**Background**

A vehicle plant has fitters who work with their arms raised under car bodies for much of the shift. Their shoulders tire and absences are rising. The plant wants a wearable shoulder assist exoskeleton: a vest that helps hold up both upper arms. It will buy the sets, issue them to its own staff and repair them in its own workshop.

**Goals**

- Lift each upper arm with a peak of 36 N, measured 171 mm from the shoulder axis.
- Let the wearer choose by hand where the help peaks, from a level arm to 20 degrees above level.
- Push a hanging arm up with no more than 6 N.
- Follow the arm freely up to 45 degrees above level, and from straight out sideways to 50 degrees forward.
- Stay folded away against a 5 N knock at the arm support when not in use.
- If an arm support is let go while it is lifting, stop it without breakage. Keep fingers away from its moving parts.

**Constraints**

- Total mass: 1.9 kg.
- Ten-hour shifts with no access to power; 1,000 lifts per arm and shift for two years.
- First size: chest 960 mm, upper arm girth 320 mm. Back length adjustable over at least 35 mm.
- Indoor use with dust, sweat and summer heat. The vest is washed often, so the arm supports must come off it without tools.
- The plant's workshop must be able to open the product and replace worn parts.
- Volume: 1,000 sets a year.
- Cost: a middle-priced product. It must be affordable for a whole line, but a cheap set that fails within months is no use.

---

**What the shoulder asks for**

A force of 36 N at 171 mm is 6.2 N m about the shoulder. The support must also carry itself: about 0.5 kg at 0.14 m adds 0.7 N m, so the source must give 6.9 N m. I measure elevation from the support folded on its rod; a hanging arm then stands at about 20 degrees.

Motors would follow any torque curve. Holding at 10 W a side for half the shift takes 100 Wh, or roughly 0.5 kg of cells, before motors and reducers. That is a quarter of the mass allowed. Springs need no supply, so there are no cables, boards or sensors.

**A spring that goes quiet when the arm hangs**

A spring pulling straight on a crank gives a sine curve. With its peak at 82 degrees, an arm at 20 degrees would still get 6.9 × cos 62° = 3.2 N m, or 19 N at the cuff. The limit is 6 N.

I therefore put a linkage between crank and springs. A 40 mm first link runs from a 9.1 mm crank to a three-point second link, whose rollers run in two curved grooves. With the arm low, the grooves hold the springs nearly still. At the lowest setting 0.7 N m remains at 20 degrees.

Three springs of 17 mm lie side by side in a module 22 mm thick. Each has 2.7 mm wire, 26 coils and 7.1 N/mm, and reaches about 190 N at 26.5 mm of stretch. A pivoting anchor plate evens their loads.

The first link's eye comes within 9.1 − 7 = 2.1 mm of the pivot axis, so an 8 mm shaft can't run through. The crank is two discs with stubs, joined by pressed pins: 5.01 mm in 4.98 mm holes. The stubs turn in PTFE-lined flanged bushes, which need no oil.

**Moving the peak by hand**

Turning the crank against the shoulder base moves the whole curve. A knob drives an M6 × 1 screw, whose nut pulls the crank round by a short link. The link carries up to 6.9 N m / 14.4 mm = 480 N. The nut's wings run on shoulders in the base and take the cross pull, so the screw sees only the pull along it. The thread locks itself. The full range takes 17 turns, made with the module folded, where the springs give at most 1.6 N m.

**Leading the reaction to the waist**

A clamped foot at the belt would have to hold the full tipping moment. With the peak at 127 degrees this is 6.2 + 36 × (0.80 × 0.04 + 0.60 × 0.387) = 15.7 N m, far too much for a soft hip. I stand the rod on a free 12 mm ball and hold its top with two straps. The strap bars are 379 mm above the ball, so 15.7 / 0.379 = 41 N must pull in there, nearly all of it through the back strap. The straps are woven polyester that breaks at 3 kN; a stretchy strap would let the rod lean and waste the assist.

The price is that the straps must be set for the work. They run through ladder locks for this.

The rod is a 12 mm tube in a 16 mm one, with a sprung button and five holes 10 mm apart. At the waist, a clip enters a stiffened slot in the belt. A 108 × 96 mm plate on 5 mm foam spreads its load over the hip.

**An arm rest that doesn't drag**

The module's pivot never quite matches the shoulder, so the cuff must slide and tilt. The assist acts 74.7 mm off the guide rods, which are 34 mm apart: 36 × 74.7 / 34 = 79 N on each. Plain bushes at a friction of 0.15 would drag with 24 N along the arm. Two long ball bushings, rated 137 N, roll instead. The slide gives 47 mm, the swivel 20 degrees each way.

**Letting go**

The springs give up 7.1 J. Lifting the module uses about 0.9 J, so some 6 J reaches the overhead stop. A polyurethane block, 30 mm long with a 16 × 12 mm section, has a rate of 44 × 192 / 30 = 282 N/mm. Squeezed 7 mm, it holds 0.5 × 282 × 7² = 6.9 J.

At 6 J the force is 1.84 kN at 23 mm, or 42 N m. That bends the 8 mm swing pin to about 840 MPa, so the pin is 42CrMo4 hardened to 38 HRC and the base is 7075-T6.

When the module is folded, a magnet pulls some 8 N at 0.2 m on a steel ring on the rod: 1.6 N m.

**How the pieces are made**

- **Shells, waist clip, socket cap, arm rest:** injection moulded. Bosses, rails, ribs and sockets come free with the tool, in return for draft and even walls. Shells and clip are PA6-GF30, the cap acetal, the arm rest PC-ABS.
- **Shoulder base:** milled, in a left and a right version because of the stop horn. A casting tool isn't worth it at 1,000 of each.
- **Links and guide plates:** laser-cut, with pin holes reamed and grooves finish-milled. The first link is 6061-T6, the rest wear steel.
- **Rollers and linkage pins:** 100Cr6, turned, hardened and ground.
- **Knob, rod head, hubs:** turned 6061-T6. The rod's tubes are sawn and drilled, the carriage and end blocks milled.
- **Crank discs, swing pin, pivot screws:** turned from 42CrMo4, with the crank's webs milled.
- **Vest:** mostly laser-cut cloth. Holes of 5.5 mm at 9 mm pitch open about a third of the ventilated area.
- **Bought:** bushes, ball bushings, dowels, screws, magnets, buffer blocks, buckles, webbing, zip.

**Assembly and repair**

The linkage is built outside the case and the springs are hooked on slack. With the crank at its dead centre, a guarded jig draws the anchor plate 5.5 mm onto its pin: 3 × 7.1 × 5.5 = 117 N. The case is then shut, the base pinned on and the rod fitted. Folding the module down tensions the springs.

For repair, the nut's pin is drifted out and the pivot screws removed at that same position. Lifting the waist clip's tongue and opening two shoulder buckles frees a whole unit from the vest.

**Check against the brief**

The model below doesn't yet have a cover for the stop's horn or a shield for the fold, and it can't be released without both.

- **36 N at 171 mm:** to be tested, and probably missed as the arm rises. The springs leave 6.2 / 0.171 = 36 N after the module's weight, but friction may take 0.5 N m while the arm rises, which leaves about 33 N. The 36 N fall to 27 N with the cuff at its farthest, 230 mm out. Springs 8% stiffer would cure the friction loss but strain hooks and stop: will the plant accept 33 N?
- **Peak from level to 20 degrees above:** met. It moves from about 82 to 127 degrees of elevation, some 5 less from the vertical as the rod leans.
- **Hanging arm, 6 N:** to be tested. The springs give 0.7 / 0.14 = 5 N with the cuff at its nearest. The module's weight eases this, but friction adds to it as the arm sinks, by an amount not yet known. The margin is smallest at the lowest setting, which lies some 13 degrees under level and can be raised by shortening the nut's window.
- **Free to 45 degrees above level:** met. With the rod's lean this is about 140 degrees of elevation, and the stop is first felt at about 152.
- **50 degrees forward:** to be tested, and missed if the straps stay set for sideways work. I expect 60 with the straps let out, but only 30 to 35 at their sideways setting. May fitters reset them between jobs? If not, the straps' anchor points must be worked out anew.
- **5 N knock when folded:** to be tested. The magnet should hold 1.6 / 0.23 = 7 N at the farthest cuff position.
- **Let go while lifting:** to be tested. A cautious 1.3 J/cm³ gives the block 1.3 × 5.76 = 7.5 J, enough for the 6 J. One of 25 × 16 × 10 mm would have the same stop force but take only 5.2 J, and flexing would have to take the rest. The outer tube's button holes still need proving. A released module still swings up fast, so the strap should be opened with the arm down. The clasp's pull tab must carry a warning, which isn't in the model yet. The fork leaves only 0.3 mm on each side of the module, too little for a damper, so a brake elsewhere has yet to be found.
- **Fingers kept away:** missed. Springs and linkage are inside the shells, but the stop's horn closes on its block in the open, and the module folds against the rod. A cover must shut off horn and block. Its shape has still to be worked out: the block travels half a turn round the pivot, and the cover must let the base's lug through and clear the back strap over the whole swing. Springs and weight close the fold with at most 1.6 + 0.7 = 2.3 N m, or 2.3 / 0.042 = 55 N on a finger at the striker, 42 mm below the pivot. ISO 14120 allows a powered guard 75 N, but that doesn't keep fingers out: the fold needs a shield too, not yet designed, and its squeeze has to be measured.
- **1.9 kg:** missed. My estimate is 2.10 kg. Lighter shells and tubes would cost more. Will the plant pay for them, or accept this mass plus the cover and the shield?
- **No power:** met.
- **Two years of lifts:** to be tested. The spring hooks see about 850 MPa, the roller tracks are near their contact limit, and press fits alone keep the crank square. All three need a fatigue sum before release, for up to 1,000 × 730 = 730,000 lifts.
- **Fit:** arm girth met, 2π × 51 = 320 mm. Chest to be tried on. Back length met, 40 mm.
- **Dust, sweat and heat:** to be tested. The close seam is the shells' only seal, and the 4 mm slot for the setting link stays open round the head. It needs a wiper, still to be drawn.
- **Off the vest without tools:** met, by one clip and two buckles a side. Hip plates, stiffeners and foam stay sewn in, so frequent washing is to be tested; the plant must name its wash temperature.
- **Own repairs:** partly met. Springs and bushes can be reached with the jig and a press, but a worn guide plate is bonded in and takes its shell with it. The two are supplied as one spare.
- **Middle price:** not costed. Parts, tools and assembly must be priced for 1,000 sets before release.

design.py (build123d, millimetres) builds the pieces and their assembly, and ends with product, the parts list, where each made piece names the folder of its shop programs. Its other words: bodies: what moves as one, the first standing still; joins: how the copies of a body hold; order: each copy with the way it comes from, and how far; show: about six seconds of the product at work; stands: false if it is held, hung or bolted down; carries: the load of its use; yearly: how many are made in a year; spec: the ratings, loads, sizes and flows of such a product; tolerances: datums, sizes and fits that matter, by piece. Part 1 of 3:

FILE: design.py
"""+x is the wearer's back and -y his left. The left side is drawn; the right side is its mirror image."""
import cmath
import math
from collections import namedtuple
from functools import cache

from build123d import *


# ---------------------------------------------------------------- pose
PIVOT = (140, -175, 462)  # middle of the left shoulder axis
ROD_LEAN, ROD_PITCH, SWING = 5.5, 1.5, 9
ELEVATION = 31  # 0 folded on the rod, about 20 with the arm hanging, 180 overhead
PEAK, PEAK_RANGE = 100, (75, 120)

# ---------------------------------------------------------------- arm module: x down the arm, y to the front edge, +z the inner face
HEAD_R, HALF, WALL, DRAFT = 29, 11, 2, 1
FLOOR = HALF - WALL
FRONT, BEVEL, BEVEL_BLEND, STEP_X = 33, 3.5, 2.5, 34
END_X, END_SLANT = 231, 14
SLOT_HALF, SLOT_FRONT, SLOT_BACK = 2, 6, 30
LIP_FROM, LIP_HIGH = 60, 1.2
CENTRE_Y = 2  # line of the slide
LEAD_IN = 0.2  # chamfer of a hole that takes a pin or a bush
BOSS_D, SMALL_CLEAR, INSERT_D, INSERT_LONG = 6.4, 2.9, 3.5, 4
SHELL_SCREWS = [(36.5, 24.5), (54, -23.5), (101, -24.8)]
HUB_CIRCLE, HUB_START, HUB_D, HUB_SPIGOT, HUB_FACE = 30, 90, 37, 19, 5.4
STUB_D, PIVOT_BUSH, PIVOT_FLANGE = 8, (10, 5.5), (15, 1)  # ISO 3547 flanged bush, PTFE-lined: 11 MPa at work, 68 when a module hits its bumper
THRUST_D, PIVOT_FLOAT = 12, 0.15  # the crank's shoulders, and their gap to each bush's flange for the scatter of the shells
MAGNET_X, MAGNET_Y, MAGNET = 199.5, -28, (12, 3, 8)
LIP_PLAY = 0.2
# The base's horn squeezes the bumper on the outer face, which stops a module that is let go at any setting. At 180 degrees the horn meets the end of the seat's outer wall
BUMPER, BUMPER_R, BUMPER_ANGLE, BUMPER_SQUEEZE, BUMPER_BULGE = (16, 30, 12), 15, 39, 7, 1.5
SEAT_WALL, SEAT_CHEEK, SEAT_RIB, SEAT_RIBS = 2.5, 4, 1.6, 5

# ---------------------------------------------------------------- torque generator
# The grooves hold the springs still while the arm is down. From 75 degrees below the peak downward they give 0.1 N m at most, and past centre they pull the module shut;
# 55 below, where the arm hangs at the lowest setting, they give 0.7 N m, which weight and friction hold. The peak is 6.9 N m: the rated 6.2 and the module's own 0.7.
CRANK_R, CRANK_LAG = 9.1, 5  # the crank stands CRANK_LAG degrees less than PEAK above the horizontal
SET_R, SET_ANGLE, SET_LINK = 18, 68, 26
FORK_HALF, DISC_OUT, DISC_D, STUB_END = 2.2, 5, 45, 11.2  # the pins' shoulders hold the crank discs and the second links FORK_HALF from the middle
FIRST_LINK, LINK_T, EYE_R = 40, 3, 7
SECOND_LINK, SECOND_T = (24, 26, 14), 2  # roller to roller, first roller to yoke pin, second roller to yoke pin
GROOVES = [((28, 11), 20), ((62.5, -17), 10.8)]  # centre and radius
GROOVE_SPARE, GUIDE_T, POST_D, POST_ROOT, POSTS = 1, 2.5, 4.5, 0.5, [(33, 2.5), (58, 4.5)]
LEDGE_HIGH, LEDGE_WIDE = 1, 1.2  # each guide plate lies on a ledge, under the middle of its rollers
POCKET_HIGH = LEDGE_HIGH + GUIDE_T
GUIDE_OUTLINE = [(21, 2), (21, -22.5), (30, -22.5), (36, -17), (46, -17), (50, -20), (70, -20), (77, -11), (75, -3), (59, 12), (54, 19), (42, 19), (38, 10)]
# each guide plate is bedded in epoxy in a pocket, which takes the rollers' 315 N; the posts only hold it down, and two dowels keep the two plates' grooves in line
POCKET_PLAY, POCKET_WALL, GUIDE_DOWEL, GUIDE_DOWELS = 0.1, 2, (3, 18), [(25.5, -18.5), (63, -16)]
PIN_D, PIN_SEAT, PIN_JOURNAL, PIN_END = 6, 5, 4, 8.8
PIN_PRESS, PIN_PRESS_BAND = PIN_SEAT + 0.01, [0, 0.005]  # the pins' seats as ground: their press fits alone hold the crank and the second link together
LINK_BUSH, ROLLER_BUSH, BUSH_LONG = (8, PIN_D), (5.5, PIN_JOURNAL), 4  # ISO 3547, PTFE-lined, running dry at 33 MPa at most
ROLLER_D, ROLLER_IN, ROLLER_LONG = 9, 4.4, 4.4
YOKE_LONG, GUIDE_PIN, GUIDE_PIN_D, GUIDE_PIN_LONG = 43, 37, 3, 18
RAIL_FROM, RAIL_TO, RAIL_WIDE, RAIL_HIGH, RAIL_GAP, RAIL_SUNK = 86, 114, 1.4, 2.4, GUIDE_PIN_D + 0.3, 0.5
PACK_Y, ANCHOR_X, ANCHOR_HOOK, ANCHOR_PIN, ANCHOR_ROOM = 4.5, 225, 8, (5, 18), 1.7
SPRING_PITCH, HOOK_HOLE, HOOK_EASE, HOOK_LOBE = 17.3, 3.4, 0.5, 4.2
# 7.1 N/mm, free length inside the hooks; each pulls 190 N at full stretch, 850 MPa in the shot-peened hooks, and still 39 N at the dead centre, 57 degrees above the peak
SPRING_D, SPRING_WIRE, SPRING_COILS, SPRING_FREE = 17, 2.7, 26, 91.5

# ---------------------------------------------------------------- shoulder base: x forward from the pivot, y up the rod, z along the pivot
AXIS_X = -40  # line of knob, setting screw, swing pin and rod
BASE_FRONT, BASE_BACK, BASE_TOP, BASE_BOTTOM, CORE_HALF, CORE_R = -29.4, -49, 11, -48, 9, 4
LUG_IN, LUG_OUT, LUG_BOTTOM, LUG_HEEL, LUG_HOLE = 11.3, 15.3, -27, -17, 7
HORN_FOOT, HORN_REACH, HORN_TIP, HORN_BACK, HORN_BLEND = 5, BUMPER_R + BUMPER[0] + BUMPER_BULGE + SEAT_WALL, 5, -30, 6.5  # on the outer lug
HORN_T, HORN_STEP = BUMPER[2], 14  # as thick as the bumper from HORN_STEP above the pivot
BAR_X, BAR_Y, BAR_Z, BAR_D, BAR_LONG, STRAP_ROOM, STRAP_WALL = -36, -8, 12.4, 3, 36, 29, -32.2
# the nut is a T whose wings run on the window's shoulders: these take the setting link's cross pull and its moment, the screw only the pull along it
NUT_ABOVE, NUT_BELOW, NUT_WIDE, WING_WIDE, WING_X, NUT_PLAY = 3.2, 11, 8, 12, -36, 0.2
NUT_BACK, NUT_FORK, NUT_PIN_X, NUT_PIN_D, WINDOW_R, NOTCH_D, NOTCH_DEEP = -5, 4.1, -32.5, 3, 2.1, 11, 4.8
SCREW_D, SCREW_PITCH, JOURNAL_D, JOURNAL_HOLE, SCREW_HEAD_D, SOCKET_TOP = 6, 1, 4.38, 4.5, 7.6, -36.5
KNOB_D, KNOB_HIGH, KNOB_BORE, KNOB_GRUB, FLUTES, FLUTE_D, FLUTE_DEEP = 19, 14, 11, 5, 12, 4, 0.6
WASHER_GAP = 0.9  # a wave washer under the knob brakes the setting screw
STRIKER, STRIKER_Y, STRIKER_SCREWS, STRIKER_PROUD, STRIKER_ROOM = (11.4, 14, 1.5), -42, 5.4, 0.35, -35.9
PIVOT_HEAD_D, PIVOT_HEAD_T, PIVOT_THREAD, PIVOT_THREAD_LONG, PIVOT_RELIEF, PIVOT_KEY, KEY_DEEP = 12.5, 1.2, 5, 7, 1.6, 3, 2.8

# ---------------------------------------------------------------- back rod, in the base's frame
UNIT_LENGTH, UNIT_LENGTHS = 416, range(406, 447, 10)  # ball to the top of the head
BALL_Y = HEAD_R - UNIT_LENGTH
SWING_D, SWING_BUSH_D, SWING_BUSH_LONG, FLANGE_D, FLANGE_T, SWING_GRUB_Y = 8, 10, 8, 12.4, 1, -42.5
FLAT_DEEP, SWING_FLAT, KNOB_FLAT = 0.5, 4.4, 8  # flats for the set screws
SWING_RANGE, SWING_LUG_R, SWING_LUG = (-90, 30), 8.6, 4
ROD_HEAD_TOP, ROD_HEAD_LONG, ROD_HEAD_COLLAR = -49.1, 34, 7
OUTER_D, INNER_D, TUBE_WALL, OUTER_END, INNER_TOP, INNER_END = 16, 12, 1.5, -200, -114, -372
PLUG_HEAD, PLUG_SPIGOT, BUTTON_Y, STOP_Y, STOP_D = 16, 15, -106, -122, 3
BUTTON_D, BUTTON_BODY_D, BUTTON_BODY, BUTTON_BORE, BUTTON_FLOOR, BUTTON_SEAT, BUTTON_TRAVEL = 5, 6.4, 3, 6.5, -5, 5.6, 2.5
BUTTON_SPRING_D, BUTTON_SPRING_BORE, BUTTON_WIRE, BUTTON_COILS, BUTTON_FREE = 5.3, 5.5, 0.5, 4, 10
RING_D, RING_BORE, RING_GRIP, RING_LIP, COLLAR_LONG = 20, 16.1, 8, 1, 6
BALL_D, SOCKET_D, NECK_D, NECK_R, STUD_GRIP = 12, 12.25, 5.5, 1, 15

# ---------------------------------------------------------------- waist clip: origin in the ball, y up the rod, z away from the body
CLIP_TURN, CLIP_TILT, CLIP_STAND, CLIP_T, CLIP_WIDE = 152, 11.5, 35, 4.4, 32
SOCKET_RIM, SOCKET_UNDER, SOCKET_SCREW_X, SOCKET_SCREW_Y, CAP_T = 3.2, -9, 11.5, -3, 3
BELT_TOP, LEG_LONG, LEG_GAP, LEG_LEAD, TONGUE_WIDE, TONGUE_T, BARB = -11.3, 48, 11, 18, 9, 3, 2  # along the face that lies on the hem band
# The clip's dock is a stiff slot: a stiffener on the belt, bar-tacked at both ends through belt and band to a plate inside the band.
# The plate spreads the clip's load over its pad, and the barb catches the stiffener's whole edge; 10 N lift it.
HIP_PLATE, HIP_CORNER, HIP_AT, HIP_T, HIP_PAD_T, STIFFENER_LONG, STIFFENER_T = (108, 96), 30, (-5, -12), 2, 5, 100, 2

# ---------------------------------------------------------------- arm rest, its slide and its swivel
BLOCK_X, BLOCK, BLOCK_SCREW, BLOCK_BOSS = (146, 225), (9, 55, 10.3), 23, 4.8
GUIDE_ROD_D, GUIDE_ROD_Y, GUIDE_ROD_Z, ROD_SEAT, BOSS_SEAT_D, CLAMP_SCREW = 4, 17, 16.3, 7, 6.7, (4, 3)
CARRIAGE_X, CARRIAGE, CARRIAGE_UNDER, REST_TILT = 183, (23, 45), 11.3, 15
BUSHING_D, CHANNEL = 8, (24, 7)  # an LM4LUU as long as the carriage on each rod, rated 137 N, rolls under the assist's 80 N
SWIVEL_Z, SWIVEL_Y, SWIVEL_DROP, SWIVEL_RANGE, SWIVEL_PIN, EAR_R, EAR_T = 28, 2, 63, 20, (3, 36), 4, 5
ARM_R, PAD_T, REST_T = 51, 4, 3  # for an arm of 320 girth
REST_R = ARM_R + PAD_T + REST_T
REST_WIDE, REST_TAPER, REST_LEG, REST_FLARE, REST_ARC = 62, 5, 34, 2, 168
RIB_X, RIB_T, RIB_HIGH, RIB_OFFSET, KNUCKLE_D, KNUCKLE_WEB = 8.2, 3.6, 8, 5.5, 7, 2.5  # 11 MPa at the root under the rated 36 N
CLASP_RIVET_X, CLASP_RIVET_Y, STRAP_RIVET_X, STRAP_RIVET_ANGLE = 13, 28.2, 10, 140
CLASP_BAR, CLASP_T, CLASP_END, TAB_X, TAB_SEWN = (40, -52), 2, 48, 12, 11

# ---------------------------------------------------------------- vest, size S
MESH_T, PANEL_T, BINDING_T, BAND_T, WEB_T = 0.5, 0.5, 1.5, 2, 1
MESH_HOLE, MESH_PITCH = 5.5, 9
BINDING, HEM, WELT, SEAM_TAPE, ZIP_TAPE = 11, 8, 14, 20, 12
ZIP_HALF, ZIP_PULL, CORD_D, CORD_LOOP, CORD_DROOP = 2.5, 18, 2, (34, 12), 4
WIDE_WEB, MID_WEB, NARROW_WEB = 38, 25, 20
CHEST, ARM_HUB = (0, 0, 300), (10, -200, 400)
# The cloth round the left arm, from the shoulder down the front, under the arm, up the back and over the shoulder again:
# each facet's turn from the front, its rise, its distance from CHEST, and the radius of the roll to the next.
TORSO = [(48, 64, 220.5, 55), (11, 37, 152.5, 220), (9, 16, 120, 40), (11, 5, 111.5, 40), (24, 0, 130.5, 40), (37, -3, 147, 40), (50, -6, 159.5, 40),
         (63, -7, 168, 40), (76, -7.5, 171, 40), (90, -8.5, 171, 130), (105, -10.5, 172, 35), (120, -11.5, 168.5, 35), (135, -11.5, 157.5, 40),
         (150, -10.5, 140.5, 45), (165, -6.5, 120.5, 45), (180, 1.5, 103, 55), (180, 40.5, 180.5, 50)]
HIP = [(107, -2, 150, 45), (132.5, 4.5, 116.5, 35)]  # the hem band flares over the hip
LUMBAR = [(165, 10.5, 71, 35), (180, 6, 89)]
ARMHOLE_FRONT = [(20, -170, 491), (-10, -166, 482), (-33, -154, 471), (-50, -146, 450), (-66, -139, 423), (-78, -137, 389), (-81, -139, 358), (-77, -146, 334),
                 (-64, -158, 319), (-40, -169, 309), (-8, -173, 303), (8, -173, 302)]
ARMHOLE_BACK = [ARMHOLE_FRONT[-1], (30, -172, 303), (60, -166, 312), (86, -146, 337), (100, -124, 375), (100, -113, 420), (96, -118, 463), (77, -135, 488), (51, -157, 497), ARMHOLE_FRONT[0]]
NECK_FRONT = [(-89, -2.5, 437), (-78, -14, 448), (-62, -32, 465), (-41, -52, 486), (-19, -68, 509), (8, -76, 521)]
NECK_BACK = [NECK_FRONT[-1], (32, -66, 524), (53, -44, 516), (59, -20, 509), (61, 0, 507)]
ZIP_LINE = [(-133, -2.5, 84), (-126, -2.5, 162), (-121, -2.5, 220), (-114, -2.5, 300), (-109, -2.5, 355), (-105, -2.5, 372), (-97, -2.5, 402), NECK_FRONT[0]]
YOKE_BACK = (100, 0, 412)
SPINE_HALF = 75  # its middle is left plain to save laser time
PANEL_FRONT = [(-68, -153, 309), (-63, -155, 283), (-51, -157, 249), (-31, -159, 222), (0, -159, 210)]
PANEL_BACK = [PANEL_FRONT[-1], (22, -160, 223), (55, -157, 259), (78, -149, 305)]
MESH_HEM = [(3, -149, 142), (-50, -143, 148), (-91, -110, 150), (-115, -60, 150), (-121, -40, 150)]
MESH_TONGUE = [(-125, -36, 100), (-131, -2.5, 106)]  # laps the hem band on the zip's tape
MESH_HEM_BACK = [(106, 0, 130), (86, -76, 130), (60, -119, 130), (30, -141, 131), MESH_HEM[0]]
BAND_TOP = [(-126, -2.5, 161), (-122, -20, 161), (-115, -60, 162), (-90, -113, 162), (-46, -147, 159), (6, -150, 155)]
BAND_TOP_BACK = [(11, -147, 141), (32, -141, 139), (62, -120, 138), (87, -76, 138), (107, 0, 138)]
BAND_HEM = [(-131, -2.5, 103), (-129, -15, 94), (-126, -32, 85), (-117, -58, 77), (-98, -94, 75), (-42, -137, 80), (-10, -140, 86)]
BAND_HEM_BACK = [BAND_HEM[-1], (10, -142, 77), (42, -137, 45), (76, -120, 22), (102, -85, 10), (121, 0, 0)]
FRONT_STRAP, BUCKLE_AT, KEEPER_AT, DOCK_AT = (-125, -18, 121), (-68, -126, 115), (-104, -84, 118), (-29, -147, 141)
BELT_LOOP_AT, DOCK_TAB, SIDE_SEAM = (-117, -56, 120), [(-16, -149, 149), (6, -149, 149)], [(4, -150, 157), (2, -159, 209)]
BELT_LINE, BELT_RAMP, BELT_LAP = [(116, 0, 46), (112, -25, 46), (35, -137, 85), (-18, -145, 109)], 28, 57
CHEST_WEB_AT, CHEST_WEB_SLOPE, CHEST_LOOP, CHEST_LOOPS = (-95, -30, 395), -6, 26, 3
TETHER_AT, STRAP_TAIL, FREE_END, FREE_HEM, ZIP_PULL_AT = (52, -113, 508), 36, 82, 14, (-93, -2.5, 422)
BACK_STRAP_AT, STRAP_WRAP, TETHER_LAP, BACK_STRAP_LAP, BACK_STRAP_TAIL = (100, -10, 426), 195, 16, 50, 96
STRAP_FROM, STRAP_FLAP = 112, (14, 70, -8)  # where the arm strap meets the cuff, and its curled end: straight run, angle, radius
HOOK_T, HOOK_LONG, LOOP_FROM = 1.5, 18, 165  # the arm strap's hook and loop tapes


# ================================================================ frames and linkage
UP = Vector(0, 0, 1)
ON_FLOOR = (Align.CENTER, Align.CENTER, Align.MIN)
HANGING = (Align.CENTER, Align.CENTER, Align.MAX)
FLIP, ALONG_X, ALONG_Y = Rot(180, 0, 0), Rot(0, 90, 0), Rot(-90, 0, 0)


def spot(place, *point):
    """Where a point of a frame lies."""
    return (place * Pos(*point)).position


def facing(turn, rise=0):
    """The direction `turn` degrees from the front round the wearer's left side, and `rise` degrees up."""
    turn, rise = math.radians(turn), math.radians(rise)
    return Vector(-math.cos(turn) * math.cos(rise), -math.sin(turn) * math.cos(rise), math.sin(rise))


def across(v):
    return Vector(v.X, -v.Y, v.Z)


def twin(place, even="y"):
    """The place on the right side of a piece that is symmetric along its own axis `even`."""
    plane = Plane(place)
    return Location(Plane(across(plane.origin), across(plane.x_dir) * (-1 if even == "x" else 1), across(plane.z_dir) * (-1 if even == "z" else 1)))


def polar(radius, angle):
    return cmath.rect(radius, math.radians(angle))


def bearing_of(z):
    return math.degrees(cmath.phase(z))


def xy(z):
    return z.real, z.imag


def meet(p, from_p, q, from_q, side):
    """The point at these distances from p and q, to the left (1) or right (-1) of the line between them."""
    span = abs(q - p)
    along = (from_p**2 - from_q**2 + span**2) / (2 * span)
    return p + (q - p) / span * complex(along, side * math.sqrt(from_p**2 - along**2))


def linkage(elevation, peak):
    """Crank pin, both rollers, yoke pin and the yoke's direction, in the arm module's plane."""
    crank = polar(CRANK_R, peak - CRANK_LAG + 90 - elevation)
    first = meet(crank, FIRST_LINK, complex(*GROOVES[0][0]), GROOVES[0][1], -1)
    second = meet(first, SECOND_LINK[0], complex(*GROOVES[1][0]), GROOVES[1][1], 1)
    third = meet(first, SECOND_LINK[1], second, SECOND_LINK[2], 1)
    guide = complex(GUIDE_PIN, SPRING_PITCH / 2)
    angle = math.asin((PACK_Y + guide.imag - third.imag) / abs(guide)) - cmath.phase(guide)
    return crank, first, second, third, cmath.rect(1, angle)


def setting(peak):
    """The crank's set pin and the nut's pin, in the base's plane."""
    pin = polar(SET_R, peak - CRANK_LAG + SET_ANGLE)
    return pin, complex(NUT_PIN_X, pin.imag - math.sqrt(SET_LINK**2 - (pin.real - NUT_PIN_X) ** 2))


def groove_ends(k):
    """The angles, about its centre, between which a roller runs in groove k."""
    angles = [bearing_of(linkage(e, peak)[1 + k] - complex(*GROOVES[k][0])) for peak in PEAK_RANGE for e in range(181)]
    return min(angles), max(angles)


def link_at(frame, start, way):
    return frame * Pos(*xy(start)) * Rot(0, 0, bearing_of(way))


BASE = Pos(PIVOT) * Rot(ROD_LEAN, ROD_PITCH, SWING) * Location(Plane((0, 0, 0), (0, -1, 0), (-1, 0, 0)))
ARM = BASE * Rot(0, 0, ELEVATION - 90)
SWIVEL = ARM * Pos(CARRIAGE_X, CENTRE_Y, SWIVEL_Z)
CUFF = SWIVEL * Rot(0, REST_TILT, 0) * Pos(0, -SWIVEL_Y, SWIVEL_DROP)
REST_FLARED = Rot(-REST_FLARE, 0, 0)  # the frame of the arm rest's leg in its own
REST = CUFF * REST_FLARED
CRANK_PIN, ROLLER_1, ROLLER_2, YOKE_PIN, YOKE_WAY = linkage(ELEVATION, PEAK)
SET_AT, NUT_AT = setting(PEAK)
WINDOW_TOP, WINDOW_BOTTOM = [round(setting(peak)[1].imag + reach, 1) for peak, reach in zip(PEAK_RANGE, (NUT_ABOVE, -NUT_BELOW))]
CRANK = link_at(ARM, 0j, CRANK_PIN)
YOKE = link_at(ARM, YOKE_PIN, YOKE_WAY)
SPRING_ROWS = (-SPRING_PITCH, 0, SPRING_PITCH)
# the hooks bear on the near edges of their holes
SPRING_ENDS = [(YOKE_PIN + YOKE_WAY * complex(YOKE_LONG + HOOK_HOLE / 2, y), complex(ANCHOR_X - ANCHOR_HOOK - HOOK_HOLE / 2, PACK_Y + y)) for y in SPRING_ROWS]
SPRING_FITTED = round(abs(SPRING_ENDS[1][1] - SPRING_ENDS[1][0]), 1)
HUB_SCREWS = [xy(polar(HUB_CIRCLE / 2, HUB_START + 120 * k)) for k in range(3)]
BLOCK_SCREWS = [[(x, CENTRE_Y + s * BLOCK_SCREW) for s in (-1, 1)] for x in BLOCK_X]
CASE_SCREWS = SHELL_SCREWS + BLOCK_SCREWS[1]


def on_rod(y):
    """A frame on the rod's axis, z up the rod and x toward the outer face."""
    return BASE * Location(Plane((AXIS_X, y, 0), (0, 0, -1), (0, 1, 0)))


ROD_UP = Plane(BASE).y_dir
CLIP_OUT = (facing(CLIP_TURN) - ROD_UP * ROD_UP.dot(facing(CLIP_TURN))).normalized()
CLIP = Location(Plane(on_rod(BALL_Y).position, ROD_UP.cross(CLIP_OUT), CLIP_OUT))
CLIP_BACK = Pos(0, 0, -CLIP_STAND) * Rot(-CLIP_TILT, 0, 0)  # the face that lies on the hem band


# ================================================================ arm module
def shell_outline(inset=0):
    step = FRONT - HEAD_R
    back_end = END_X + (FRONT + HEAD_R) * math.tan(math.radians(END_SLANT))
    with BuildSketch() as outline:
        with BuildLine():
            Polyline((0, -HEAD_R), (back_end, -HEAD_R), (END_X, FRONT), (STEP_X + step, FRONT), (STEP_X, HEAD_R), (0, HEAD_R))
            ThreePointArc((0, HEAD_R), (-HEAD_R, 0), (0, -HEAD_R))
        make_face()
        fillet(outline.vertices().filter_by_position(Axis.X, 1, 300), 3)
        if inset:
            offset(amount=-inset)
    return outline.sketch


def shell_body(inset, high):
    """Half of the module's body, `inset` inside its skin: drafted sides and the bevel along the front edge."""
    outline, bevel = shell_outline(inset), FRONT - BEVEL + HALF - inset * math.sqrt(2)
    with BuildPart() as body:
        extrude(outline, high, taper=DRAFT)
        chamfer(body.edges().group_by(Axis.Z)[-1], 0.5)
        with BuildSketch(Plane.YZ):
            Polygon((bevel - high - 5, high), (bevel - high, high), (bevel - 2, 2), (bevel, 20), (bevel - high - 5, 20), align=None)
            if not inset:
                fillet(vertices().sort_by_distance((bevel - high, high))[0], BEVEL_BLEND)
        extrude(amount=300, mode=Mode.SUBTRACT)
    return body.part


def seam_ring(outside, inside, gap):
    """The plan of the lip or of its rebate; both break off at the third screw, whose insert needs the whole wall"""
    outer, inner = shell_outline(outside), shell_outline(inside)
    with BuildSketch() as ring:
        add(outer)
        add(inner, mode=Mode.SUBTRACT)
        split(bisect_by=Plane.YZ.offset(LIP_FROM))
        with Locations(SHELL_SCREWS[2]):
            Rectangle(gap, 2 * BOSS_D, mode=Mode.SUBTRACT)
    return ring.sketch


def seam_rebate():
    return seam_ring(WALL / 2 - LIP_PLAY / 2, WALL + 0.1, BOSS_D)


def magnet_pocket():
    with BuildPart() as pocket:
        with BuildSketch():
            with Locations((MAGNET_X, MAGNET_Y)):
                Rectangle(MAGNET[0] + 0.3, MAGNET[1] + 0.3)
        extrude(amount=MAGNET[2] / 2 + 0.1, taper=0.6)
    return pocket.part


def guide_outline(play=0):
    with BuildSketch() as outline:
        Polygon(*GUIDE_OUTLINE, align=None)
        fillet(outline.vertices(), 4)
        if play:
            offset(amount=play)
    return outline.sketch


def guide_pocket():
    """The wall round a guide plate and the ledge under its rim, on the shell's floor"""
    outside, inside, ledge = [Plane.XY.offset(FLOOR - POCKET_HIGH) * guide_outline(play) for play in (POCKET_PLAY + POCKET_WALL, POCKET_PLAY, -LEDGE_WIDE)]
    with BuildPart() as wall:
        extrude(outside, POCKET_HIGH, dir=UP)
        extrude(inside, GUIDE_T, dir=UP, mode=Mode.SUBTRACT)
        extrude(ledge, POCKET_HIGH, dir=UP, mode=Mode.SUBTRACT)
    return wall.part


@cache
def half_shell():
    """What both shells share, drawn on the +z side of the seam."""
    skin, room, pocket, guide_wall = shell_body(0, HALF), shell_body(WALL, FLOOR), magnet_pocket(), guide_pocket()
    anchor_hole = turned((0, 0), (ANCHOR_PIN[0] / 2 + 0.7, 0), (ANCHOR_PIN[0] / 2 + 0.7, ANCHOR_ROOM), (ANCHOR_PIN[0] / 2 + 0.075, ANCHOR_ROOM + 0.6),
                         (ANCHOR_PIN[0] / 2 + 0.075, ANCHOR_PIN[1] / 2 + 0.2), (0, ANCHOR_PIN[1] / 2 + 0.2))
    with BuildPart() as shell:
        add(skin)
        add(room, mode=Mode.SUBTRACT)
        with BuildSketch(Plane.XY.offset(FLOOR + 0.5)):  # screw bosses, tied to the wall
            for x, y in CASE_SCREWS:
                wall = (FRONT if x > LIP_FROM else HEAD_R + 1) - 1 if y > 0 else 1 - HEAD_R
                with Locations((x, y)):
                    Circle(BOSS_D / 2)
                with Locations((x, (y + wall) / 2)):
                    Rectangle(1.8 if abs(wall - y) > 5 else 4.4, abs(wall - y))
            with Locations((MAGNET_X, 1 - HEAD_R)):  # walls of the magnet's pocket
                Rectangle(MAGNET[0] + 3, MAGNET[1] + 0.2, align=(Align.CENTER, Align.MIN))
        extrude(amount=-FLOOR - 0.5, taper=0.6)
        add(skin, mode=Mode.INTERSECT)
        add(pocket, mode=Mode.SUBTRACT)
        add(guide_wall)
        with Locations(*[(x, y, FLOOR) for x, y in GUIDE_DOWELS]):  # room for the dowels' ends
            Cylinder(GUIDE_DOWEL[0] / 2 + 0.3, 0.2, align=ON_FLOOR, mode=Mode.SUBTRACT)
        with BuildSketch(Plane.XY.offset(FLOOR + 0.5)):  # anchor boss, and its rib to the end wall
            with Locations((ANCHOR_X, PACK_Y)):
                Circle(4.8)
                Rectangle(12, 1.6, align=(Align.MIN, Align.CENTER))
        extrude(amount=ANCHOR_ROOM - FLOOR - 0.5, taper=0.6)
        with Locations((ANCHOR_X, PACK_Y)):
            add(anchor_hole, mode=Mode.SUBTRACT)
        with BuildSketch(Plane.YZ.offset(RAIL_FROM)):  # rails for the yoke's pin, with a lead-in
            with Locations((PACK_Y + SPRING_PITCH / 2, FLOOR)), GridLocations(RAIL_GAP + RAIL_WIDE, 0, 2, 1):
                Rectangle(RAIL_WIDE, RAIL_HIGH, align=(Align.CENTER, Align.MAX))
            chamfer(vertices().group_by(Axis.Y)[0], 0.4)
        extrude(amount=RAIL_TO - RAIL_FROM)
        with Locations((RAIL_FROM, PACK_Y + SPRING_PITCH / 2, FLOOR)):  # the floor is sunk between the rails, for the pin's end
            Box(RAIL_TO - RAIL_FROM, RAIL_GAP, RAIL_SUNK, align=(Align.MIN, Align.CENTER, Align.MIN), mode=Mode.SUBTRACT)
        for end, side in ((SLOT_FRONT, Align.MIN), (SLOT_BACK, Align.MAX)):  # slot for the setting link
            with Locations((end, 0)):
                Box(80, 40, SLOT_HALF, align=(Align.MAX, side, Align.MIN), mode=Mode.SUBTRACT)
        with Locations((0, 0, HALF)):
            Hole((HUB_SPIGOT + 0.15) / 2, WALL)
            with Locations(*HUB_SCREWS):
                CounterSinkHole(SMALL_CLEAR / 2, 2.8, WALL, 90)
    return shell.part


@cache
def inner_shell():
    shell, lip = half_shell(), seam_ring(WALL / 2 + LIP_PLAY / 2, WALL, BOSS_D + 2 * LIP_PLAY)
    with BuildPart() as part:
        add(shell)
        extrude(lip, -LIP_HIGH)
        with Locations((MAGNET_X, MAGNET_Y)):
            Box(MAGNET[0] + 0.3, MAGNET[1] + 0.3, LIP_HIGH, align=HANGING, mode=Mode.SUBTRACT)
        with Locations(*[(x, y, HALF) for row in BLOCK_SCREWS for x, y in row]):
            Cone(BOSS_D / 2, BOSS_D / 2 - 0.05, BLOCK_BOSS, align=ON_FLOOR)
        with Locations(*[(x, y, HALF + BLOCK_BOSS) for x, y in BLOCK_SCREWS[0]]):
            Hole(INSERT_D / 2, BLOCK_BOSS + WALL)
        with Locations(*[(x, y, HALF + BLOCK_BOSS) for x, y in BLOCK_SCREWS[1]]):
            Hole(SMALL_CLEAR / 2)
        with Locations(*[(x, y, HALF) for x, y in SHELL_SCREWS]):
            CounterSinkHole(SMALL_CLEAR / 2, 2.8, HALF, 90)
    return part.part


BUMPER_BACK = BUMPER_SQUEEZE - BUMPER[1]
SEAT = Rot(0, 0, BUMPER_ANGLE) * Pos(0, -BUMPER_SQUEEZE)  # x along the horn's face at 180 degrees of elevation; the bumper's free face is radial


def bumper_seat():
    """A wall behind the bumper, a cheek inside it and the hard stop outside it; ribs lead the blow to the shell's back edge"""
    inner, behind, high = BUMPER_R - SEAT_WALL, BUMPER_BACK - SEAT_WALL, HALF + BUMPER[2]
    walls = [(inner, behind, HORN_REACH - inner, SEAT_WALL), (inner, behind, SEAT_WALL, SEAT_WALL + SEAT_CHEEK), (HORN_REACH - SEAT_WALL, behind, SEAT_WALL, -behind)]
    walls += [(inner + k * (HORN_REACH - inner - SEAT_RIB) / (SEAT_RIBS - 1), -2 * HEAD_R, SEAT_RIB, 2 * HEAD_R + BUMPER_BACK) for k in range(SEAT_RIBS)]
    with BuildPart() as seat:
        with BuildSketch(Plane(SEAT * Pos(0, 0, HALF))):
            for x, y, wide, long in walls:
                with Locations((x, y)):
                    Rectangle(wide, long, align=Align.MIN)
        extrude(amount=BUMPER[2], taper=0.6)
        with BuildSketch(Plane.YZ):
            Polygon((WALL / 2 - HEAD_R, HALF), (HEAD_R, HALF), (HEAD_R, high), (spot(SEAT, inner, behind).Y, high), align=None)
        extrude(amount=3 * HEAD_R, mode=Mode.INTERSECT)
    return seat.part


@cache
def outer_shell():
    shell, rebate, seat = half_shell(), seam_rebate(), bumper_seat()
    with BuildPart() as part:
        add(shell)
        add(seat)
        extrude(rebate, LIP_HIGH + 0.1, mode=Mode.SUBTRACT)
        with Locations(*CASE_SCREWS):
            Cylinder(INSERT_D / 2, FLOOR - 0.5, align=ON_FLOOR, mode=Mode.SUBTRACT)
    return part.part


def with_posts(shell, staked=True):
    """A shell with the posts for its guide plate: heat staked flush into the plate's countersinks, or as they leave the mould."""
    post, root, moulded = POST_D / 2, POST_D / 2 + POST_ROOT, POST_D / 2 - 0.05
    shape = turned((0, 0), (root, 0), (post, -POST_ROOT), (post, POST_ROOT - POCKET_HIGH), (root, -POCKET_HIGH), (0, -POCKET_HIGH))
    if not staked:
        long = shape.volume / math.pi / moulded**2
        shape = turned((0, 0), (root - 0.05, 0), (moulded + 0.03, 0.08 - POST_ROOT), (moulded - 0.03, -long), (0, -long))
    with BuildPart() as part:
        add(shell)
        with Locations(*[(x, y, FLOOR) for x, y in POSTS]):
            add(shape)
    return part.part


def make_inner_shell_left():
    return with_posts(inner_shell())


def make_outer_shell_right():
    return with_posts(outer_shell())


def mirrored(shape, about=Plane.XZ):
    with BuildPart() as part:
        mirror(shape, about)
    return part.part


def make_inner_shell_right():
    return mirrored(make_inner_shell_left(), Plane.XY)


def make_outer_shell_left():
    return mirrored(make_outer_shell_right(), Plane.XY)


def turned(*profile):
    """A round piece about z, from the corners (radius, z) of its half section."""
    with BuildPart() as part:
        with BuildSketch(Plane.XZ):
            with BuildLine():
                Polyline(*profile, close=True)
            make_face()
        revolve(axis=Axis.Z)
    return part.part


def make_bearing_hub():
    seat, recess, floor = PIVOT_BUSH[0] / 2, PIVOT_FLANGE[0] / 2 + 0.3, HUB_FACE + PIVOT_FLANGE[1]  # H7 seat for the flanged bush
    blank = turned((recess, HUB_FACE), (HUB_D / 2, HUB_FACE), (HUB_D / 2, FLOOR), (HUB_SPIGOT / 2, FLOOR), (HUB_SPIGOT / 2, HALF - 0.3), (HUB_SPIGOT / 2 - 0.3, HALF),
                   (seat, HALF), (seat, floor + 0.5), (seat + 0.5, floor), (recess, floor))
    with BuildPart() as hub:
        add(blank)
        with PolarLocations(HUB_CIRCLE / 2, len(HUB_SCREWS)):
            Hole(2.5 / 2)
    return hub.part


def eyes_outline(*eyes):
    """The outline of a plate drawn tight round its eyes (centre, radius), given counterclockwise."""
    ways = [(q - p) / abs(q - p) / cmath.rect(1, math.acos((a - b) / abs(q - p))) for (p, a), (q, b) in zip(eyes, eyes[1:] + eyes[:1])]
    with BuildSketch() as outline:
        with BuildLine():
            for k, ((p, a), (q, b)) in enumerate(zip(eyes, eyes[1:] + eyes[:1])):
                middle = ways[k - 1] * cmath.rect(1, cmath.phase(ways[k] / ways[k - 1]) % math.tau / 2)
                ThreePointArc(xy(p + a * ways[k - 1]), xy(p + a * middle), xy(p + a * ways[k]))
                Line(xy(p + a * ways[k]), xy(q + b * ways[k]))
        make_face()
    return outline.sketch


PIN_HOLE = PIN_SEAT - 0.02
DISC_HOLES = [(CRANK_R, 0), xy(polar(SET_R, SET_ANGLE)), xy(polar(SET_R, -SET_ANGLE))]


def crank_outline():
    return eyes_outline((0j, 7), (polar(SET_R, -SET_ANGLE), 4.4), (CRANK_R + 0j, 5.5), (polar(SET_R, SET_ANGLE), 4.4))


def make_crank_disc():
    """One web of the crank with its stub; the set pin's hole is there twice, so that one disc serves both sides."""
    outline = crank_outline()
    with BuildPart() as disc:
        extrude(Plane.XY.offset(FORK_HALF) * outline, DISC_OUT - FORK_HALF)
        with Locations((0, 0, DISC_OUT)):
            Cylinder(THRUST_D / 2, HUB_FACE - PIVOT_FLOAT - DISC_OUT, align=ON_FLOOR)
            Cylinder(STUB_D / 2, STUB_END - DISC_OUT, align=ON_FLOOR)  # ground journal for an ISO 3547 bush
        chamfer(disc.edges().group_by(Axis.Z)[-1], 0.3)
        Hole(PIVOT_THREAD / 2)
        with Locations(*[Pos(*hole, FORK_HALF) * FLIP for hole in DISC_HOLES]):
            CounterSinkHole(PIN_HOLE / 2, PIN_HOLE / 2 + LEAD_IN, DISC_OUT, 90)
    return disc.part


def hole_ease(d):
    """The chamfer at both ends of a plate's hole; that of a hook's hole follows the wire's bow, that of a post's hole takes its staked head."""
    return {HOOK_HOLE: HOOK_EASE, POST_D: POST_ROOT}.get(d, LEAD_IN)


def plate(outline, thick, holes):
    """A flat link about z = 0 with its holes (centre, diameter)."""
    with BuildPart() as part:
        extrude(outline, thick / 2, both=True)
        for centre, d in holes:
            with Locations(xy(centre)):
                Hole(d / 2)
            chamfer(part.edges(Select.LAST).filter_by(GeomType.CIRCLE), hole_ease(d))
    return part.part


def make_first_link():
    eyes = [0j, FIRST_LINK + 0j]
    return plate(eyes_outline(*[(p, EYE_R) for p in eyes]), BUSH_LONG, [(p, LINK_BUSH[0]) for p in eyes])


def make_second_link():
    pins = [0j, SECOND_LINK[0] + 0j, meet(0j, SECOND_LINK[1], SECOND_LINK[0] + 0j, SECOND_LINK[2], 1)]
    return plate(eyes_outline(*[(p, PIN_SEAT / 2 + 3) for p in pins]), SECOND_T, [(p, PIN_HOLE) for p in pins])


def make_setting_link():
    return plate(eyes_outline((0j, 5.2), (SET_LINK + 0j, 3.2)), LINK_T, [(0j, PIN_D + 0.03), (SET_LINK + 0j, NUT_PIN_D + 0.03)])


def stepped_pin(*steps):
    """A pin about z = 0 from the steps (diameter, end) of one half; each step has a lead-in, and its shoulder stops the press."""
    half, start = [(PIN_D / 2, FORK_HALF)], FORK_HALF
    for d, end in steps:
        half += [(d / 2, start), (d / 2, end - 0.3), (d / 2 - 0.3, end)]
        start = end
    half += [(0, start)]
    return turned(*half, *[(r, -z) for r, z in half[::-1]])


def make_crank_pin():
    return stepped_pin((PIN_PRESS, DISC_OUT))


def make_set_pin():
    return make_crank_pin()


def make_yoke_pin():
    return make_crank_pin()


def make_link_pin():
    return stepped_pin((PIN_PRESS, FORK_HALF + SECOND_T), (PIN_JOURNAL, PIN_END))


def hook_lobes(x, way):
    """Sketches the three lobes that reach into the springs' hooks at x, from a bar that lies behind them (way -1) or beyond them (1)."""
    with BuildSketch() as lobes:
        with Locations(*[(x + way * 1.5, y) for y in SPRING_ROWS]):
            SlotCenterToCenter(3, 2 * HOOK_LOBE)
    return lobes.sketch


def make_yoke():
    lobes, bar, side = hook_lobes(YOKE_LONG, -1), YOKE_LONG - 2.5, SPRING_PITCH + HOOK_LOBE
    with BuildSketch() as outline:
        with BuildLine():
            FilletPolyline((0, 4), (bar - 13, 4), (bar - 5, side), (bar, side), radius=4)
            Line((bar, side), (bar, 0))
            Polyline((bar, 0), (0, 0), (0, 4))
        make_face()
        mirror(about=Plane.XZ)
        Circle(EYE_R)
        add(lobes)
        fillet([v for v in outline.vertices() if abs(v.X - bar) < 0.01 and abs(v.Y) < SPRING_PITCH or 1 < v.X < EYE_R], 1.5)
    holes = [(0j, LINK_BUSH[0]), (complex(GUIDE_PIN, SPRING_PITCH / 2), GUIDE_PIN_D - 0.02)]
    return plate(outline.sketch, LINK_T, holes + [(complex(YOKE_LONG, y), HOOK_HOLE) for y in SPRING_ROWS])

def make_anchor_plate():
    ends = [(complex(-ANCHOR_HOOK, s * SPRING_PITCH), HOOK_LOBE) for s in (1, -1)]
    hull = eyes_outline(*ends, (0j, ANCHOR_PIN[0] / 2 + 3.5))
    with BuildSketch() as outline:
        add(hull)
        with Locations(*[(2.5 - ANCHOR_HOOK, s * SPRING_PITCH / 2) for s in (1, -1)]):  # room for the springs' ends
            RectangleRounded(12, SPRING_PITCH - 2 * HOOK_LOBE, 1.5, align=(Align.MAX, Align.CENTER), mode=Mode.SUBTRACT)
    return plate(outline.sketch, LINK_T, [(0j, ANCHOR_PIN[0] + 0.03)] + [(complex(-ANCHOR_HOOK, y), HOOK_HOLE) for y in SPRING_ROWS])


def groove_outline(k):
    (centre, radius), (start, end) = GROOVES[k], groove_ends(k)
    spare = math.degrees(GROOVE_SPARE / radius)
    with BuildSketch() as groove:
        SlotArc(Edge.make_circle(radius, Plane.XY.shift_origin(centre), start - spare, end + spare), ROLLER_D + 0.1)
    return groove.sketch


DOWEL_HOLE = GUIDE_DOWEL[0] + 0.03


def make_guide_plate():
    rim, grooves = guide_outline(), [groove_outline(0), groove_outline(1)]
    with BuildSketch() as outline:
        add(rim)
        add(grooves, mode=Mode.SUBTRACT)
    return plate(outline.sketch, GUIDE_T, [(complex(*p), POST_D) for p in POSTS] + [(complex(*p), DOWEL_HOLE) for p in GUIDE_DOWELS])


def sleeve(outside, bore, long, edge=0.3):
    with BuildPart() as part:
        Cylinder(outside / 2, long, align=ON_FLOOR)
        if edge:
            chamfer(part.edges().filter_by(GeomType.CIRCLE), edge)
        if bore:
            Hole(bore / 2)
    return part.part


def make_roller():
    return sleeve(ROLLER_D, ROLLER_BUSH[0], ROLLER_LONG)


def make_tension_spring():
    return sleeve(SPRING_D, SPRING_D - 2 * SPRING_WIRE, SPRING_FITTED, 0)


# ================================================================ shoulder base
def lug_outline():
    """The side view of a lug with the ears that carry its strap bar."""
    heel = complex(LUG_HEEL, LUG_BOTTOM)
    nose = meet(0j, BASE_TOP, heel, math.sqrt(abs(heel) ** 2 - BASE_TOP**2), 1)
    with BuildSketch() as outline:
        with BuildLine():
            Polyline((0, BASE_TOP), (AXIS_X, BASE_TOP), (AXIS_X, LUG_BOTTOM), xy(heel), xy(nose))
            ThreePointArc(xy(nose), (BASE_TOP, 0), (0, BASE_TOP))
        make_face()
        fillet(outline.vertices().group_by(Axis.X)[0], 2)
        fillet(outline.vertices().filter_by_position(Axis.X, LUG_HEEL - 0.1, LUG_HEEL + 0.1), 8)
    return outline.sketch


def horn_outline():
    """Its front face strikes the bumper"""
    foot, tip = [complex(reach, -BUMPER_SQUEEZE) * polar(1, BUMPER_ANGLE + 90) for reach in (HORN_FOOT, HORN_REACH)]
    with BuildSketch() as outline:
        Polygon(xy(foot), xy(tip), xy(tip + polar(HORN_TIP, BUMPER_ANGLE + 180)), (HORN_BACK, foot.imag), align=None)
    return outline.sketch


def horn_pad_outline():
    """The thick part of the horn; it leaves room for a driver round the pivot screw"""
    horn = horn_outline()
    with BuildSketch() as outline:
        add(horn)
        split(bisect_by=Plane.ZX.offset(HORN_STEP))
    return outline.sketch


def outer_lug_outline():
    lug, horn = lug_outline(), horn_outline()
    with BuildSketch() as outline:
        add([lug, horn])
        fillet([v for v in outline.vertices() if abs(v.Y - BASE_TOP) < 0.1 and v.X > HORN_BACK], HORN_BLEND)
    return outline.sketch


def nut_section(wide, top=NUT_ABOVE, bottom=-NUT_BELOW):
    """A section of the nut or of its window: x along the screw, y across the base"""
    with BuildSketch() as section:
        with Locations(((top + bottom) / 2, 0)):
            RectangleRounded(top - bottom, wide, WINDOW_R)
    return section.sketch


@cache
def make_shoulder_base_left():
    lug, outer_lug, horn = lug_outline(), outer_lug_outline(), horn_pad_outline()
    window, wings = [nut_section(wide + NUT_PLAY, WINDOW_TOP, WINDOW_BOTTOM) for wide in (NUT_WIDE, WING_WIDE)]
    front = Plane((BASE_FRONT, 0, 0), (0, 1, 0), (1, 0, 0))
    with BuildPart() as base:
        extrude(lug, LUG_OUT, both=True)
        with Locations((BASE_FRONT, 0)):  # the fork
            Box(60, 100, 2 * LUG_IN, align=(Align.MIN, Align.CENTER, Align.CENTER), mode=Mode.SUBTRACT)
        extrude(Plane.XY.offset(-LUG_OUT) * outer_lug, LUG_OUT - LUG_IN, dir=(0, 0, 1))
        extrude(Plane.XY.offset(-LUG_IN - HORN_T) * horn, HORN_T, dir=(0, 0, 1))
        with BuildSketch(Plane.XY.offset(CORE_HALF), Plane.XY.offset(-CORE_HALF - 10)):  # room for the straps
            with Locations((STRAP_WALL, BAR_Y)):
                RectangleRounded(30, STRAP_ROOM, 2, align=(Align.MAX, Align.CENTER))
        extrude(amount=10, mode=Mode.SUBTRACT)
        with Locations((BASE_BACK, BASE_BOTTOM)):
            Box(BASE_FRONT - BASE_BACK, BASE_TOP - BASE_BOTTOM, 2 * CORE_HALF, align=(Align.MIN, Align.MIN, Align.CENTER))
        fillet(base.edges().filter_by(Axis.Y).group_by(Axis.X)[0], CORE_R)
        with Locations(Pos(AXIS_X - SWING_LUG_R, BASE_BOTTOM) * ALONG_Y):  # lug that ends the swing
            Cylinder(SWING_LUG / 2, SWING_LUG, align=HANGING)
        split(bisect_by=Plane.YZ.offset(BASE_BACK))
        Hole((LUG_HOLE + 0.03) / 2)
        extrude(Plane.YZ.offset(BASE_BACK) * window, BASE_FRONT - BASE_BACK, mode=Mode.SUBTRACT)
        extrude(Plane.YZ.offset(BASE_BACK) * wings, WING_X - BASE_BACK, mode=Mode.SUBTRACT)
        with Locations(xy(NUT_AT)):  # the nut's pin is pressed in through this hole, and drifted out through its other side
            Hole((NUT_PIN_D + 0.2) / 2)
        with Locations(front):
            with Locations((WINDOW_TOP, 0)):  # room for the setting link
                Cylinder(NOTCH_D / 2, NOTCH_DEEP, align=HANGING, mode=Mode.SUBTRACT)
            with Locations((STRIKER_ROOM, 0)):
                Box(20, 2 * CORE_HALF, STRIKER[2] - STRIKER_PROUD, align=(Align.MAX, Align.CENTER, Align.MAX), mode=Mode.SUBTRACT)
            with Locations((STRIKER_Y, 0)), GridLocations(STRIKER_SCREWS, 0, 2, 1):
                Hole(2 / 2, BASE_FRONT - AXIS_X)
        with Locations(Pos(AXIS_X, BASE_BOTTOM) * ALONG_Y):  # swing pin's socket and the setting screw's journals
            Cylinder(SWING_D / 2, SOCKET_TOP - BASE_BOTTOM, align=ON_FLOOR, mode=Mode.SUBTRACT)
            Cylinder((SCREW_D + 0.1) / 2, WINDOW_BOTTOM - BASE_BOTTOM + 1, align=ON_FLOOR, mode=Mode.SUBTRACT)
            Cylinder(JOURNAL_HOLE / 2, BASE_TOP - BASE_BOTTOM, align=ON_FLOOR, mode=Mode.SUBTRACT)
        with Locations(*[Pos(BAR_X, BAR_Y, s * BAR_Z) * ALONG_Y for s in (1, -1)]):
            with Locations((0, 0, BASE_TOP - BAR_Y)):
                CounterSinkHole((BAR_D - 0.02) / 2, BAR_D / 2 + LEAD_IN, BASE_TOP - LUG_BOTTOM, 90)
        with Locations(Pos(BASE_BACK, SWING_GRUB_Y) * ALONG_X):
            Cylinder(4 / 2, AXIS_X - BASE_BACK, align=ON_FLOOR, mode=Mode.SUBTRACT)
    return base.part


def make_shoulder_base_right():
    return mirrored(make_shoulder_base_left(), Plane.XY)


def make_striker():
    """The folded module lies on it."""
    with BuildPart() as striker:
        with BuildSketch():
            RectangleRounded(STRIKER[0], STRIKER[1], 1)
        extrude(amount=-STRIKER[2])
        with GridLocations(STRIKER_SCREWS, 0, 2, 1):
            CounterSinkHole(2.4 / 2, 4.5 / 2, STRIKER[2], 90)
    return striker.part


def hex_socket(part, across, top, deep):
    with BuildPart() as screw:
        add(part)
        with BuildSketch(Plane.XY.offset(top)):
            RegularPolygon(across / 2, 6, major_radius=False)
        extrude(amount=-deep, mode=Mode.SUBTRACT)
    return screw.part


def make_pivot_screw():
    """Its shoulder is drawn tight on the crank's stub and turns in the lug."""
    shoulder, tip, thread = STUB_END - LUG_OUT - 0.1, STUB_END - LUG_OUT - 0.1 - PIVOT_THREAD_LONG, PIVOT_THREAD / 2
    blank = turned((0, tip), (thread - 0.6, tip), (thread, tip + 0.6), (thread, shoulder - PIVOT_RELIEF), (thread - 0.6, shoulder - PIVOT_RELIEF),
                   (thread - 0.6, shoulder), (LUG_HOLE / 2 - 0.01, shoulder), (LUG_HOLE / 2 - 0.01, 0), (PIVOT_HEAD_D / 2, 0), (PIVOT_HEAD_D / 2, PIVOT_HEAD_T - 0.3), (PIVOT_HEAD_D / 2 - 0.3, PIVOT_HEAD_T),
                   (PIVOT_KEY / 2, PIVOT_HEAD_T), (PIVOT_KEY / 2, PIVOT_HEAD_T - KEY_DEEP - 0.6), (0, PIVOT_HEAD_T - KEY_DEEP - 1.15))
    return hex_socket(blank, PIVOT_KEY, PIVOT_HEAD_T, KEY_DEEP)


def make_setting_screw():
    """z = 0 is the face of its head that carries the pull of the springs."""
    end, top, journal = WINDOW_TOP - SOCKET_TOP - 0.2, BASE_TOP + KNOB_BORE - 1 - SOCKET_TOP, JOURNAL_D / 2
    blank = turned((0, -2), (SCREW_HEAD_D / 2, -2), (SCREW_HEAD_D / 2, 0), (SCREW_D / 2, 0), (SCREW_D / 2, end - 0.8), (journal, end), (journal, top - 0.3), (journal - 0.3, top), (0, top))
    with BuildPart() as screw:
        add(blank)
        with Locations((journal - FLAT_DEEP, 0, top - KNOB_FLAT)):
            Box(2, 6, KNOB_FLAT, align=(Align.MIN, Align.CENTER, Align.MIN), mode=Mode.SUBTRACT)
    return screw.part


def make_setting_nut():
    """The screw runs along y through the origin; the fork for the setting link points along x."""
    stem, wings = [Plane.YZ.offset(NUT_BACK) * nut_section(wide) for wide in (NUT_WIDE, WING_WIDE)]
    with BuildPart() as nut:
        extrude(stem, BASE_FRONT - 0.1 - AXIS_X - NUT_BACK)
        extrude(wings, WING_X - AXIS_X - NUT_BACK)
        with Locations((NUT_FORK, 0)):
            Box(10, 30, LINK_T + 0.2, align=(Align.MIN, Align.CENTER, Align.CENTER), mode=Mode.SUBTRACT)
        with Locations(Pos(NUT_PIN_X - AXIS_X, 0, -NUT_WIDE / 2) * FLIP):
            CounterSinkHole((NUT_PIN_D - 0.02) / 2, NUT_PIN_D / 2 + LEAD_IN, NUT_WIDE, 90)
        with Locations(ALONG_Y):
            Hole(SCREW_D / 2)
    return nut.part


def make_knob():
    with BuildPart() as knob:
        Cylinder(KNOB_D / 2, KNOB_HIGH, align=ON_FLOOR)
        chamfer(knob.edges().filter_by(GeomType.CIRCLE), 0.4)
        with PolarLocations(KNOB_D / 2 + FLUTE_D / 2 - FLUTE_DEEP, FLUTES, 180 / FLUTES):
            Hole(FLUTE_D / 2)
        Cylinder(JOURNAL_HOLE / 2, KNOB_BORE, align=ON_FLOOR, mode=Mode.SUBTRACT)
        with Locations(Pos(0, 0, KNOB_GRUB) * ALONG_X):
            Cylinder(3 / 2, KNOB_D, align=ON_FLOOR, mode=Mode.SUBTRACT)
    return knob.part


# ================================================================ back rod: the pieces in line with it have z up the rod
SWING_FOOT = ROD_HEAD_TOP - ROD_HEAD_LONG - FLANGE_T - 0.1


def make_swing_pin():
    """z = 0 is the face of its head under the lower bush."""
    top, radius = SOCKET_TOP - 2.3 - SWING_FOOT, (SWING_D - 0.02) / 2
    blank = turned((0, -2), (FLANGE_D / 2 - 0.3, -2), (FLANGE_D / 2 - 0.3, 0), (radius, 0), (radius, top - 0.5), (radius - 0.5, top), (0, top))
    with BuildPart() as pin:
        add(blank)
        with Locations((radius - FLAT_DEEP, 0, SWING_GRUB_Y - SWING_FOOT)):
            Box(2, 8, SWING_FLAT, align=(Align.MIN, Align.CENTER, Align.CENTER), mode=Mode.SUBTRACT)
    return pin.part


def make_swing_bush():
    """Pressing it in closes the bore by about 0.1; the pin's head and the base shut it in."""
    bore, seat = (SWING_D + 0.15) / 2, (SWING_BUSH_D + 0.08) / 2
    return turned((bore, -SWING_BUSH_LONG), (seat - 0.3, -SWING_BUSH_LONG), (seat, 0.3 - SWING_BUSH_LONG), (seat, 0), (FLANGE_D / 2, 0), (FLANGE_D / 2, FLANGE_T), (bore, FLANGE_T))


def make_rod_head():
    bore, spigot = SWING_BUSH_D / 2, OUTER_D / 2 - TUBE_WALL - 0.06
    blank = turned((bore, 0), (bore, -ROD_HEAD_LONG), (spigot - 0.4, -ROD_HEAD_LONG), (spigot, 0.4 - ROD_HEAD_LONG), (spigot, -ROD_HEAD_COLLAR), (OUTER_D / 2, -ROD_HEAD_COLLAR),
                   (OUTER_D / 2, -0.4), (OUTER_D / 2 - 0.4, 0))
    half = (SWING_RANGE[1] - SWING_RANGE[0]) / 2
    with BuildPart() as head:
        add(blank)
        with BuildSketch():  # the sector in which the base's lug swings
            SlotArc(Edge.make_circle(SWING_LUG_R - 0.2, Plane.XY, -half, half), SWING_LUG)
        extrude(amount=BASE_BOTTOM - SWING_LUG - 0.3 - ROD_HEAD_TOP, mode=Mode.SUBTRACT)
    return head.part


LENGTH_SHIFTS = [UNIT_LENGTH - length for length in UNIT_LENGTHS]
OUTER_TOP = ROD_HEAD_TOP - ROD_HEAD_COLLAR


def make_outer_tube():
    """Five holes for the button, and opposite them a slot for the stop pin."""
    with BuildPart() as tube:
        Cylinder(OUTER_D / 2, OUTER_TOP - OUTER_END, align=ON_FLOOR)
        Hole(OUTER_D / 2 - TUBE_WALL)
        with Locations(*[Pos(0, 0, BUTTON_Y + shift - OUTER_END) * ALONG_X for shift in LENGTH_SHIFTS]):
            Cylinder((BUTTON_D + 0.1) / 2, OUTER_D, align=ON_FLOOR, mode=Mode.SUBTRACT)
        with BuildSketch(Plane.YZ):
            with Locations((0, STOP_Y + LENGTH_SHIFTS[2] - OUTER_END)):
                SlotCenterToCenter(LENGTH_SHIFTS[0] - LENGTH_SHIFTS[-1], STOP_D + 0.2, 90)
        extrude(amount=-OUTER_D, mode=Mode.SUBTRACT)
    return tube.part


def make_inner_tube():
    with BuildPart() as tube:
        Cylinder(INNER_D / 2, INNER_TOP - INNER_END, align=ON_FLOOR)
        Hole(INNER_D / 2 - TUBE_WALL)
        with Locations(Pos(0, 0, STOP_Y - INNER_END) * ALONG_X):
            Cylinder((STOP_D + 0.1) / 2, INNER_D, align=HANGING, mode=Mode.SUBTRACT)
    return tube.part


def make_tube_plug():
    """Guides the inner tube's top and carries button and stop pin; z = 0 is the tube's end."""
    head, spigot = OUTER_D / 2 - TUBE_WALL - 0.15, INNER_D / 2 - TUBE_WALL + 0.04
    blank = turned((0, -PLUG_SPIGOT), (spigot - 0.4, -PLUG_SPIGOT), (spigot, 0.4 - PLUG_SPIGOT), (spigot, 0), (head, 0), (head, PLUG_HEAD - 0.6), (head - 0.6, PLUG_HEAD), (0, PLUG_HEAD))
    with BuildPart() as plug:
        add(blank)
        with Locations(Pos(BUTTON_FLOOR, 0, BUTTON_Y - INNER_TOP) * ALONG_X):
            Cylinder(BUTTON_SPRING_BORE / 2, OUTER_D, align=ON_FLOOR, mode=Mode.SUBTRACT)
        with Locations(Pos(BUTTON_SEAT - BUTTON_BODY - BUTTON_TRAVEL, 0, BUTTON_Y - INNER_TOP) * ALONG_X):
            Cylinder(BUTTON_BORE / 2, OUTER_D, align=ON_FLOOR, mode=Mode.SUBTRACT)
        with Locations(Pos(0, 0, STOP_Y - INNER_TOP) * ALONG_X):
            Hole((STOP_D - 0.03) / 2)
    return plug.part


def make_button():
    nose, body = BUTTON_D / 2 - 0.03, BUTTON_BODY_D / 2
    return turned((0, -BUTTON_BODY), (body, -BUTTON_BODY), (body, 0), (nose, 0), (nose, 2), (nose - 1.2, 3), (0, 3))


def make_button_spring():
    return sleeve(BUTTON_SPRING_D, BUTTON_SPRING_D - 2 * BUTTON_WIRE, BUTTON_SEAT - BUTTON_BODY - BUTTON_FLOOR, 0)


def make_tube_collar():
    """Guides the inner tube; it is shut in between the outer tube's end and the stow ring's lip."""
    return sleeve(OUTER_D, INNER_D + 0.25, COLLAR_LONG)


def make_stow_ring():
    """The stow magnet pulls on it however the rod is turned; z = 0 is the outer tube's end."""
    outside, bore, lip, foot = RING_D / 2, RING_BORE / 2, (INNER_D + 1) / 2, -COLLAR_LONG - RING_LIP
    return turned((lip, foot), (outside, foot), (outside, RING_GRIP), (bore + 0.3, RING_GRIP), (bore, RING_GRIP - 0.3), (bore, -COLLAR_LONG), (lip, -COLLAR_LONG))
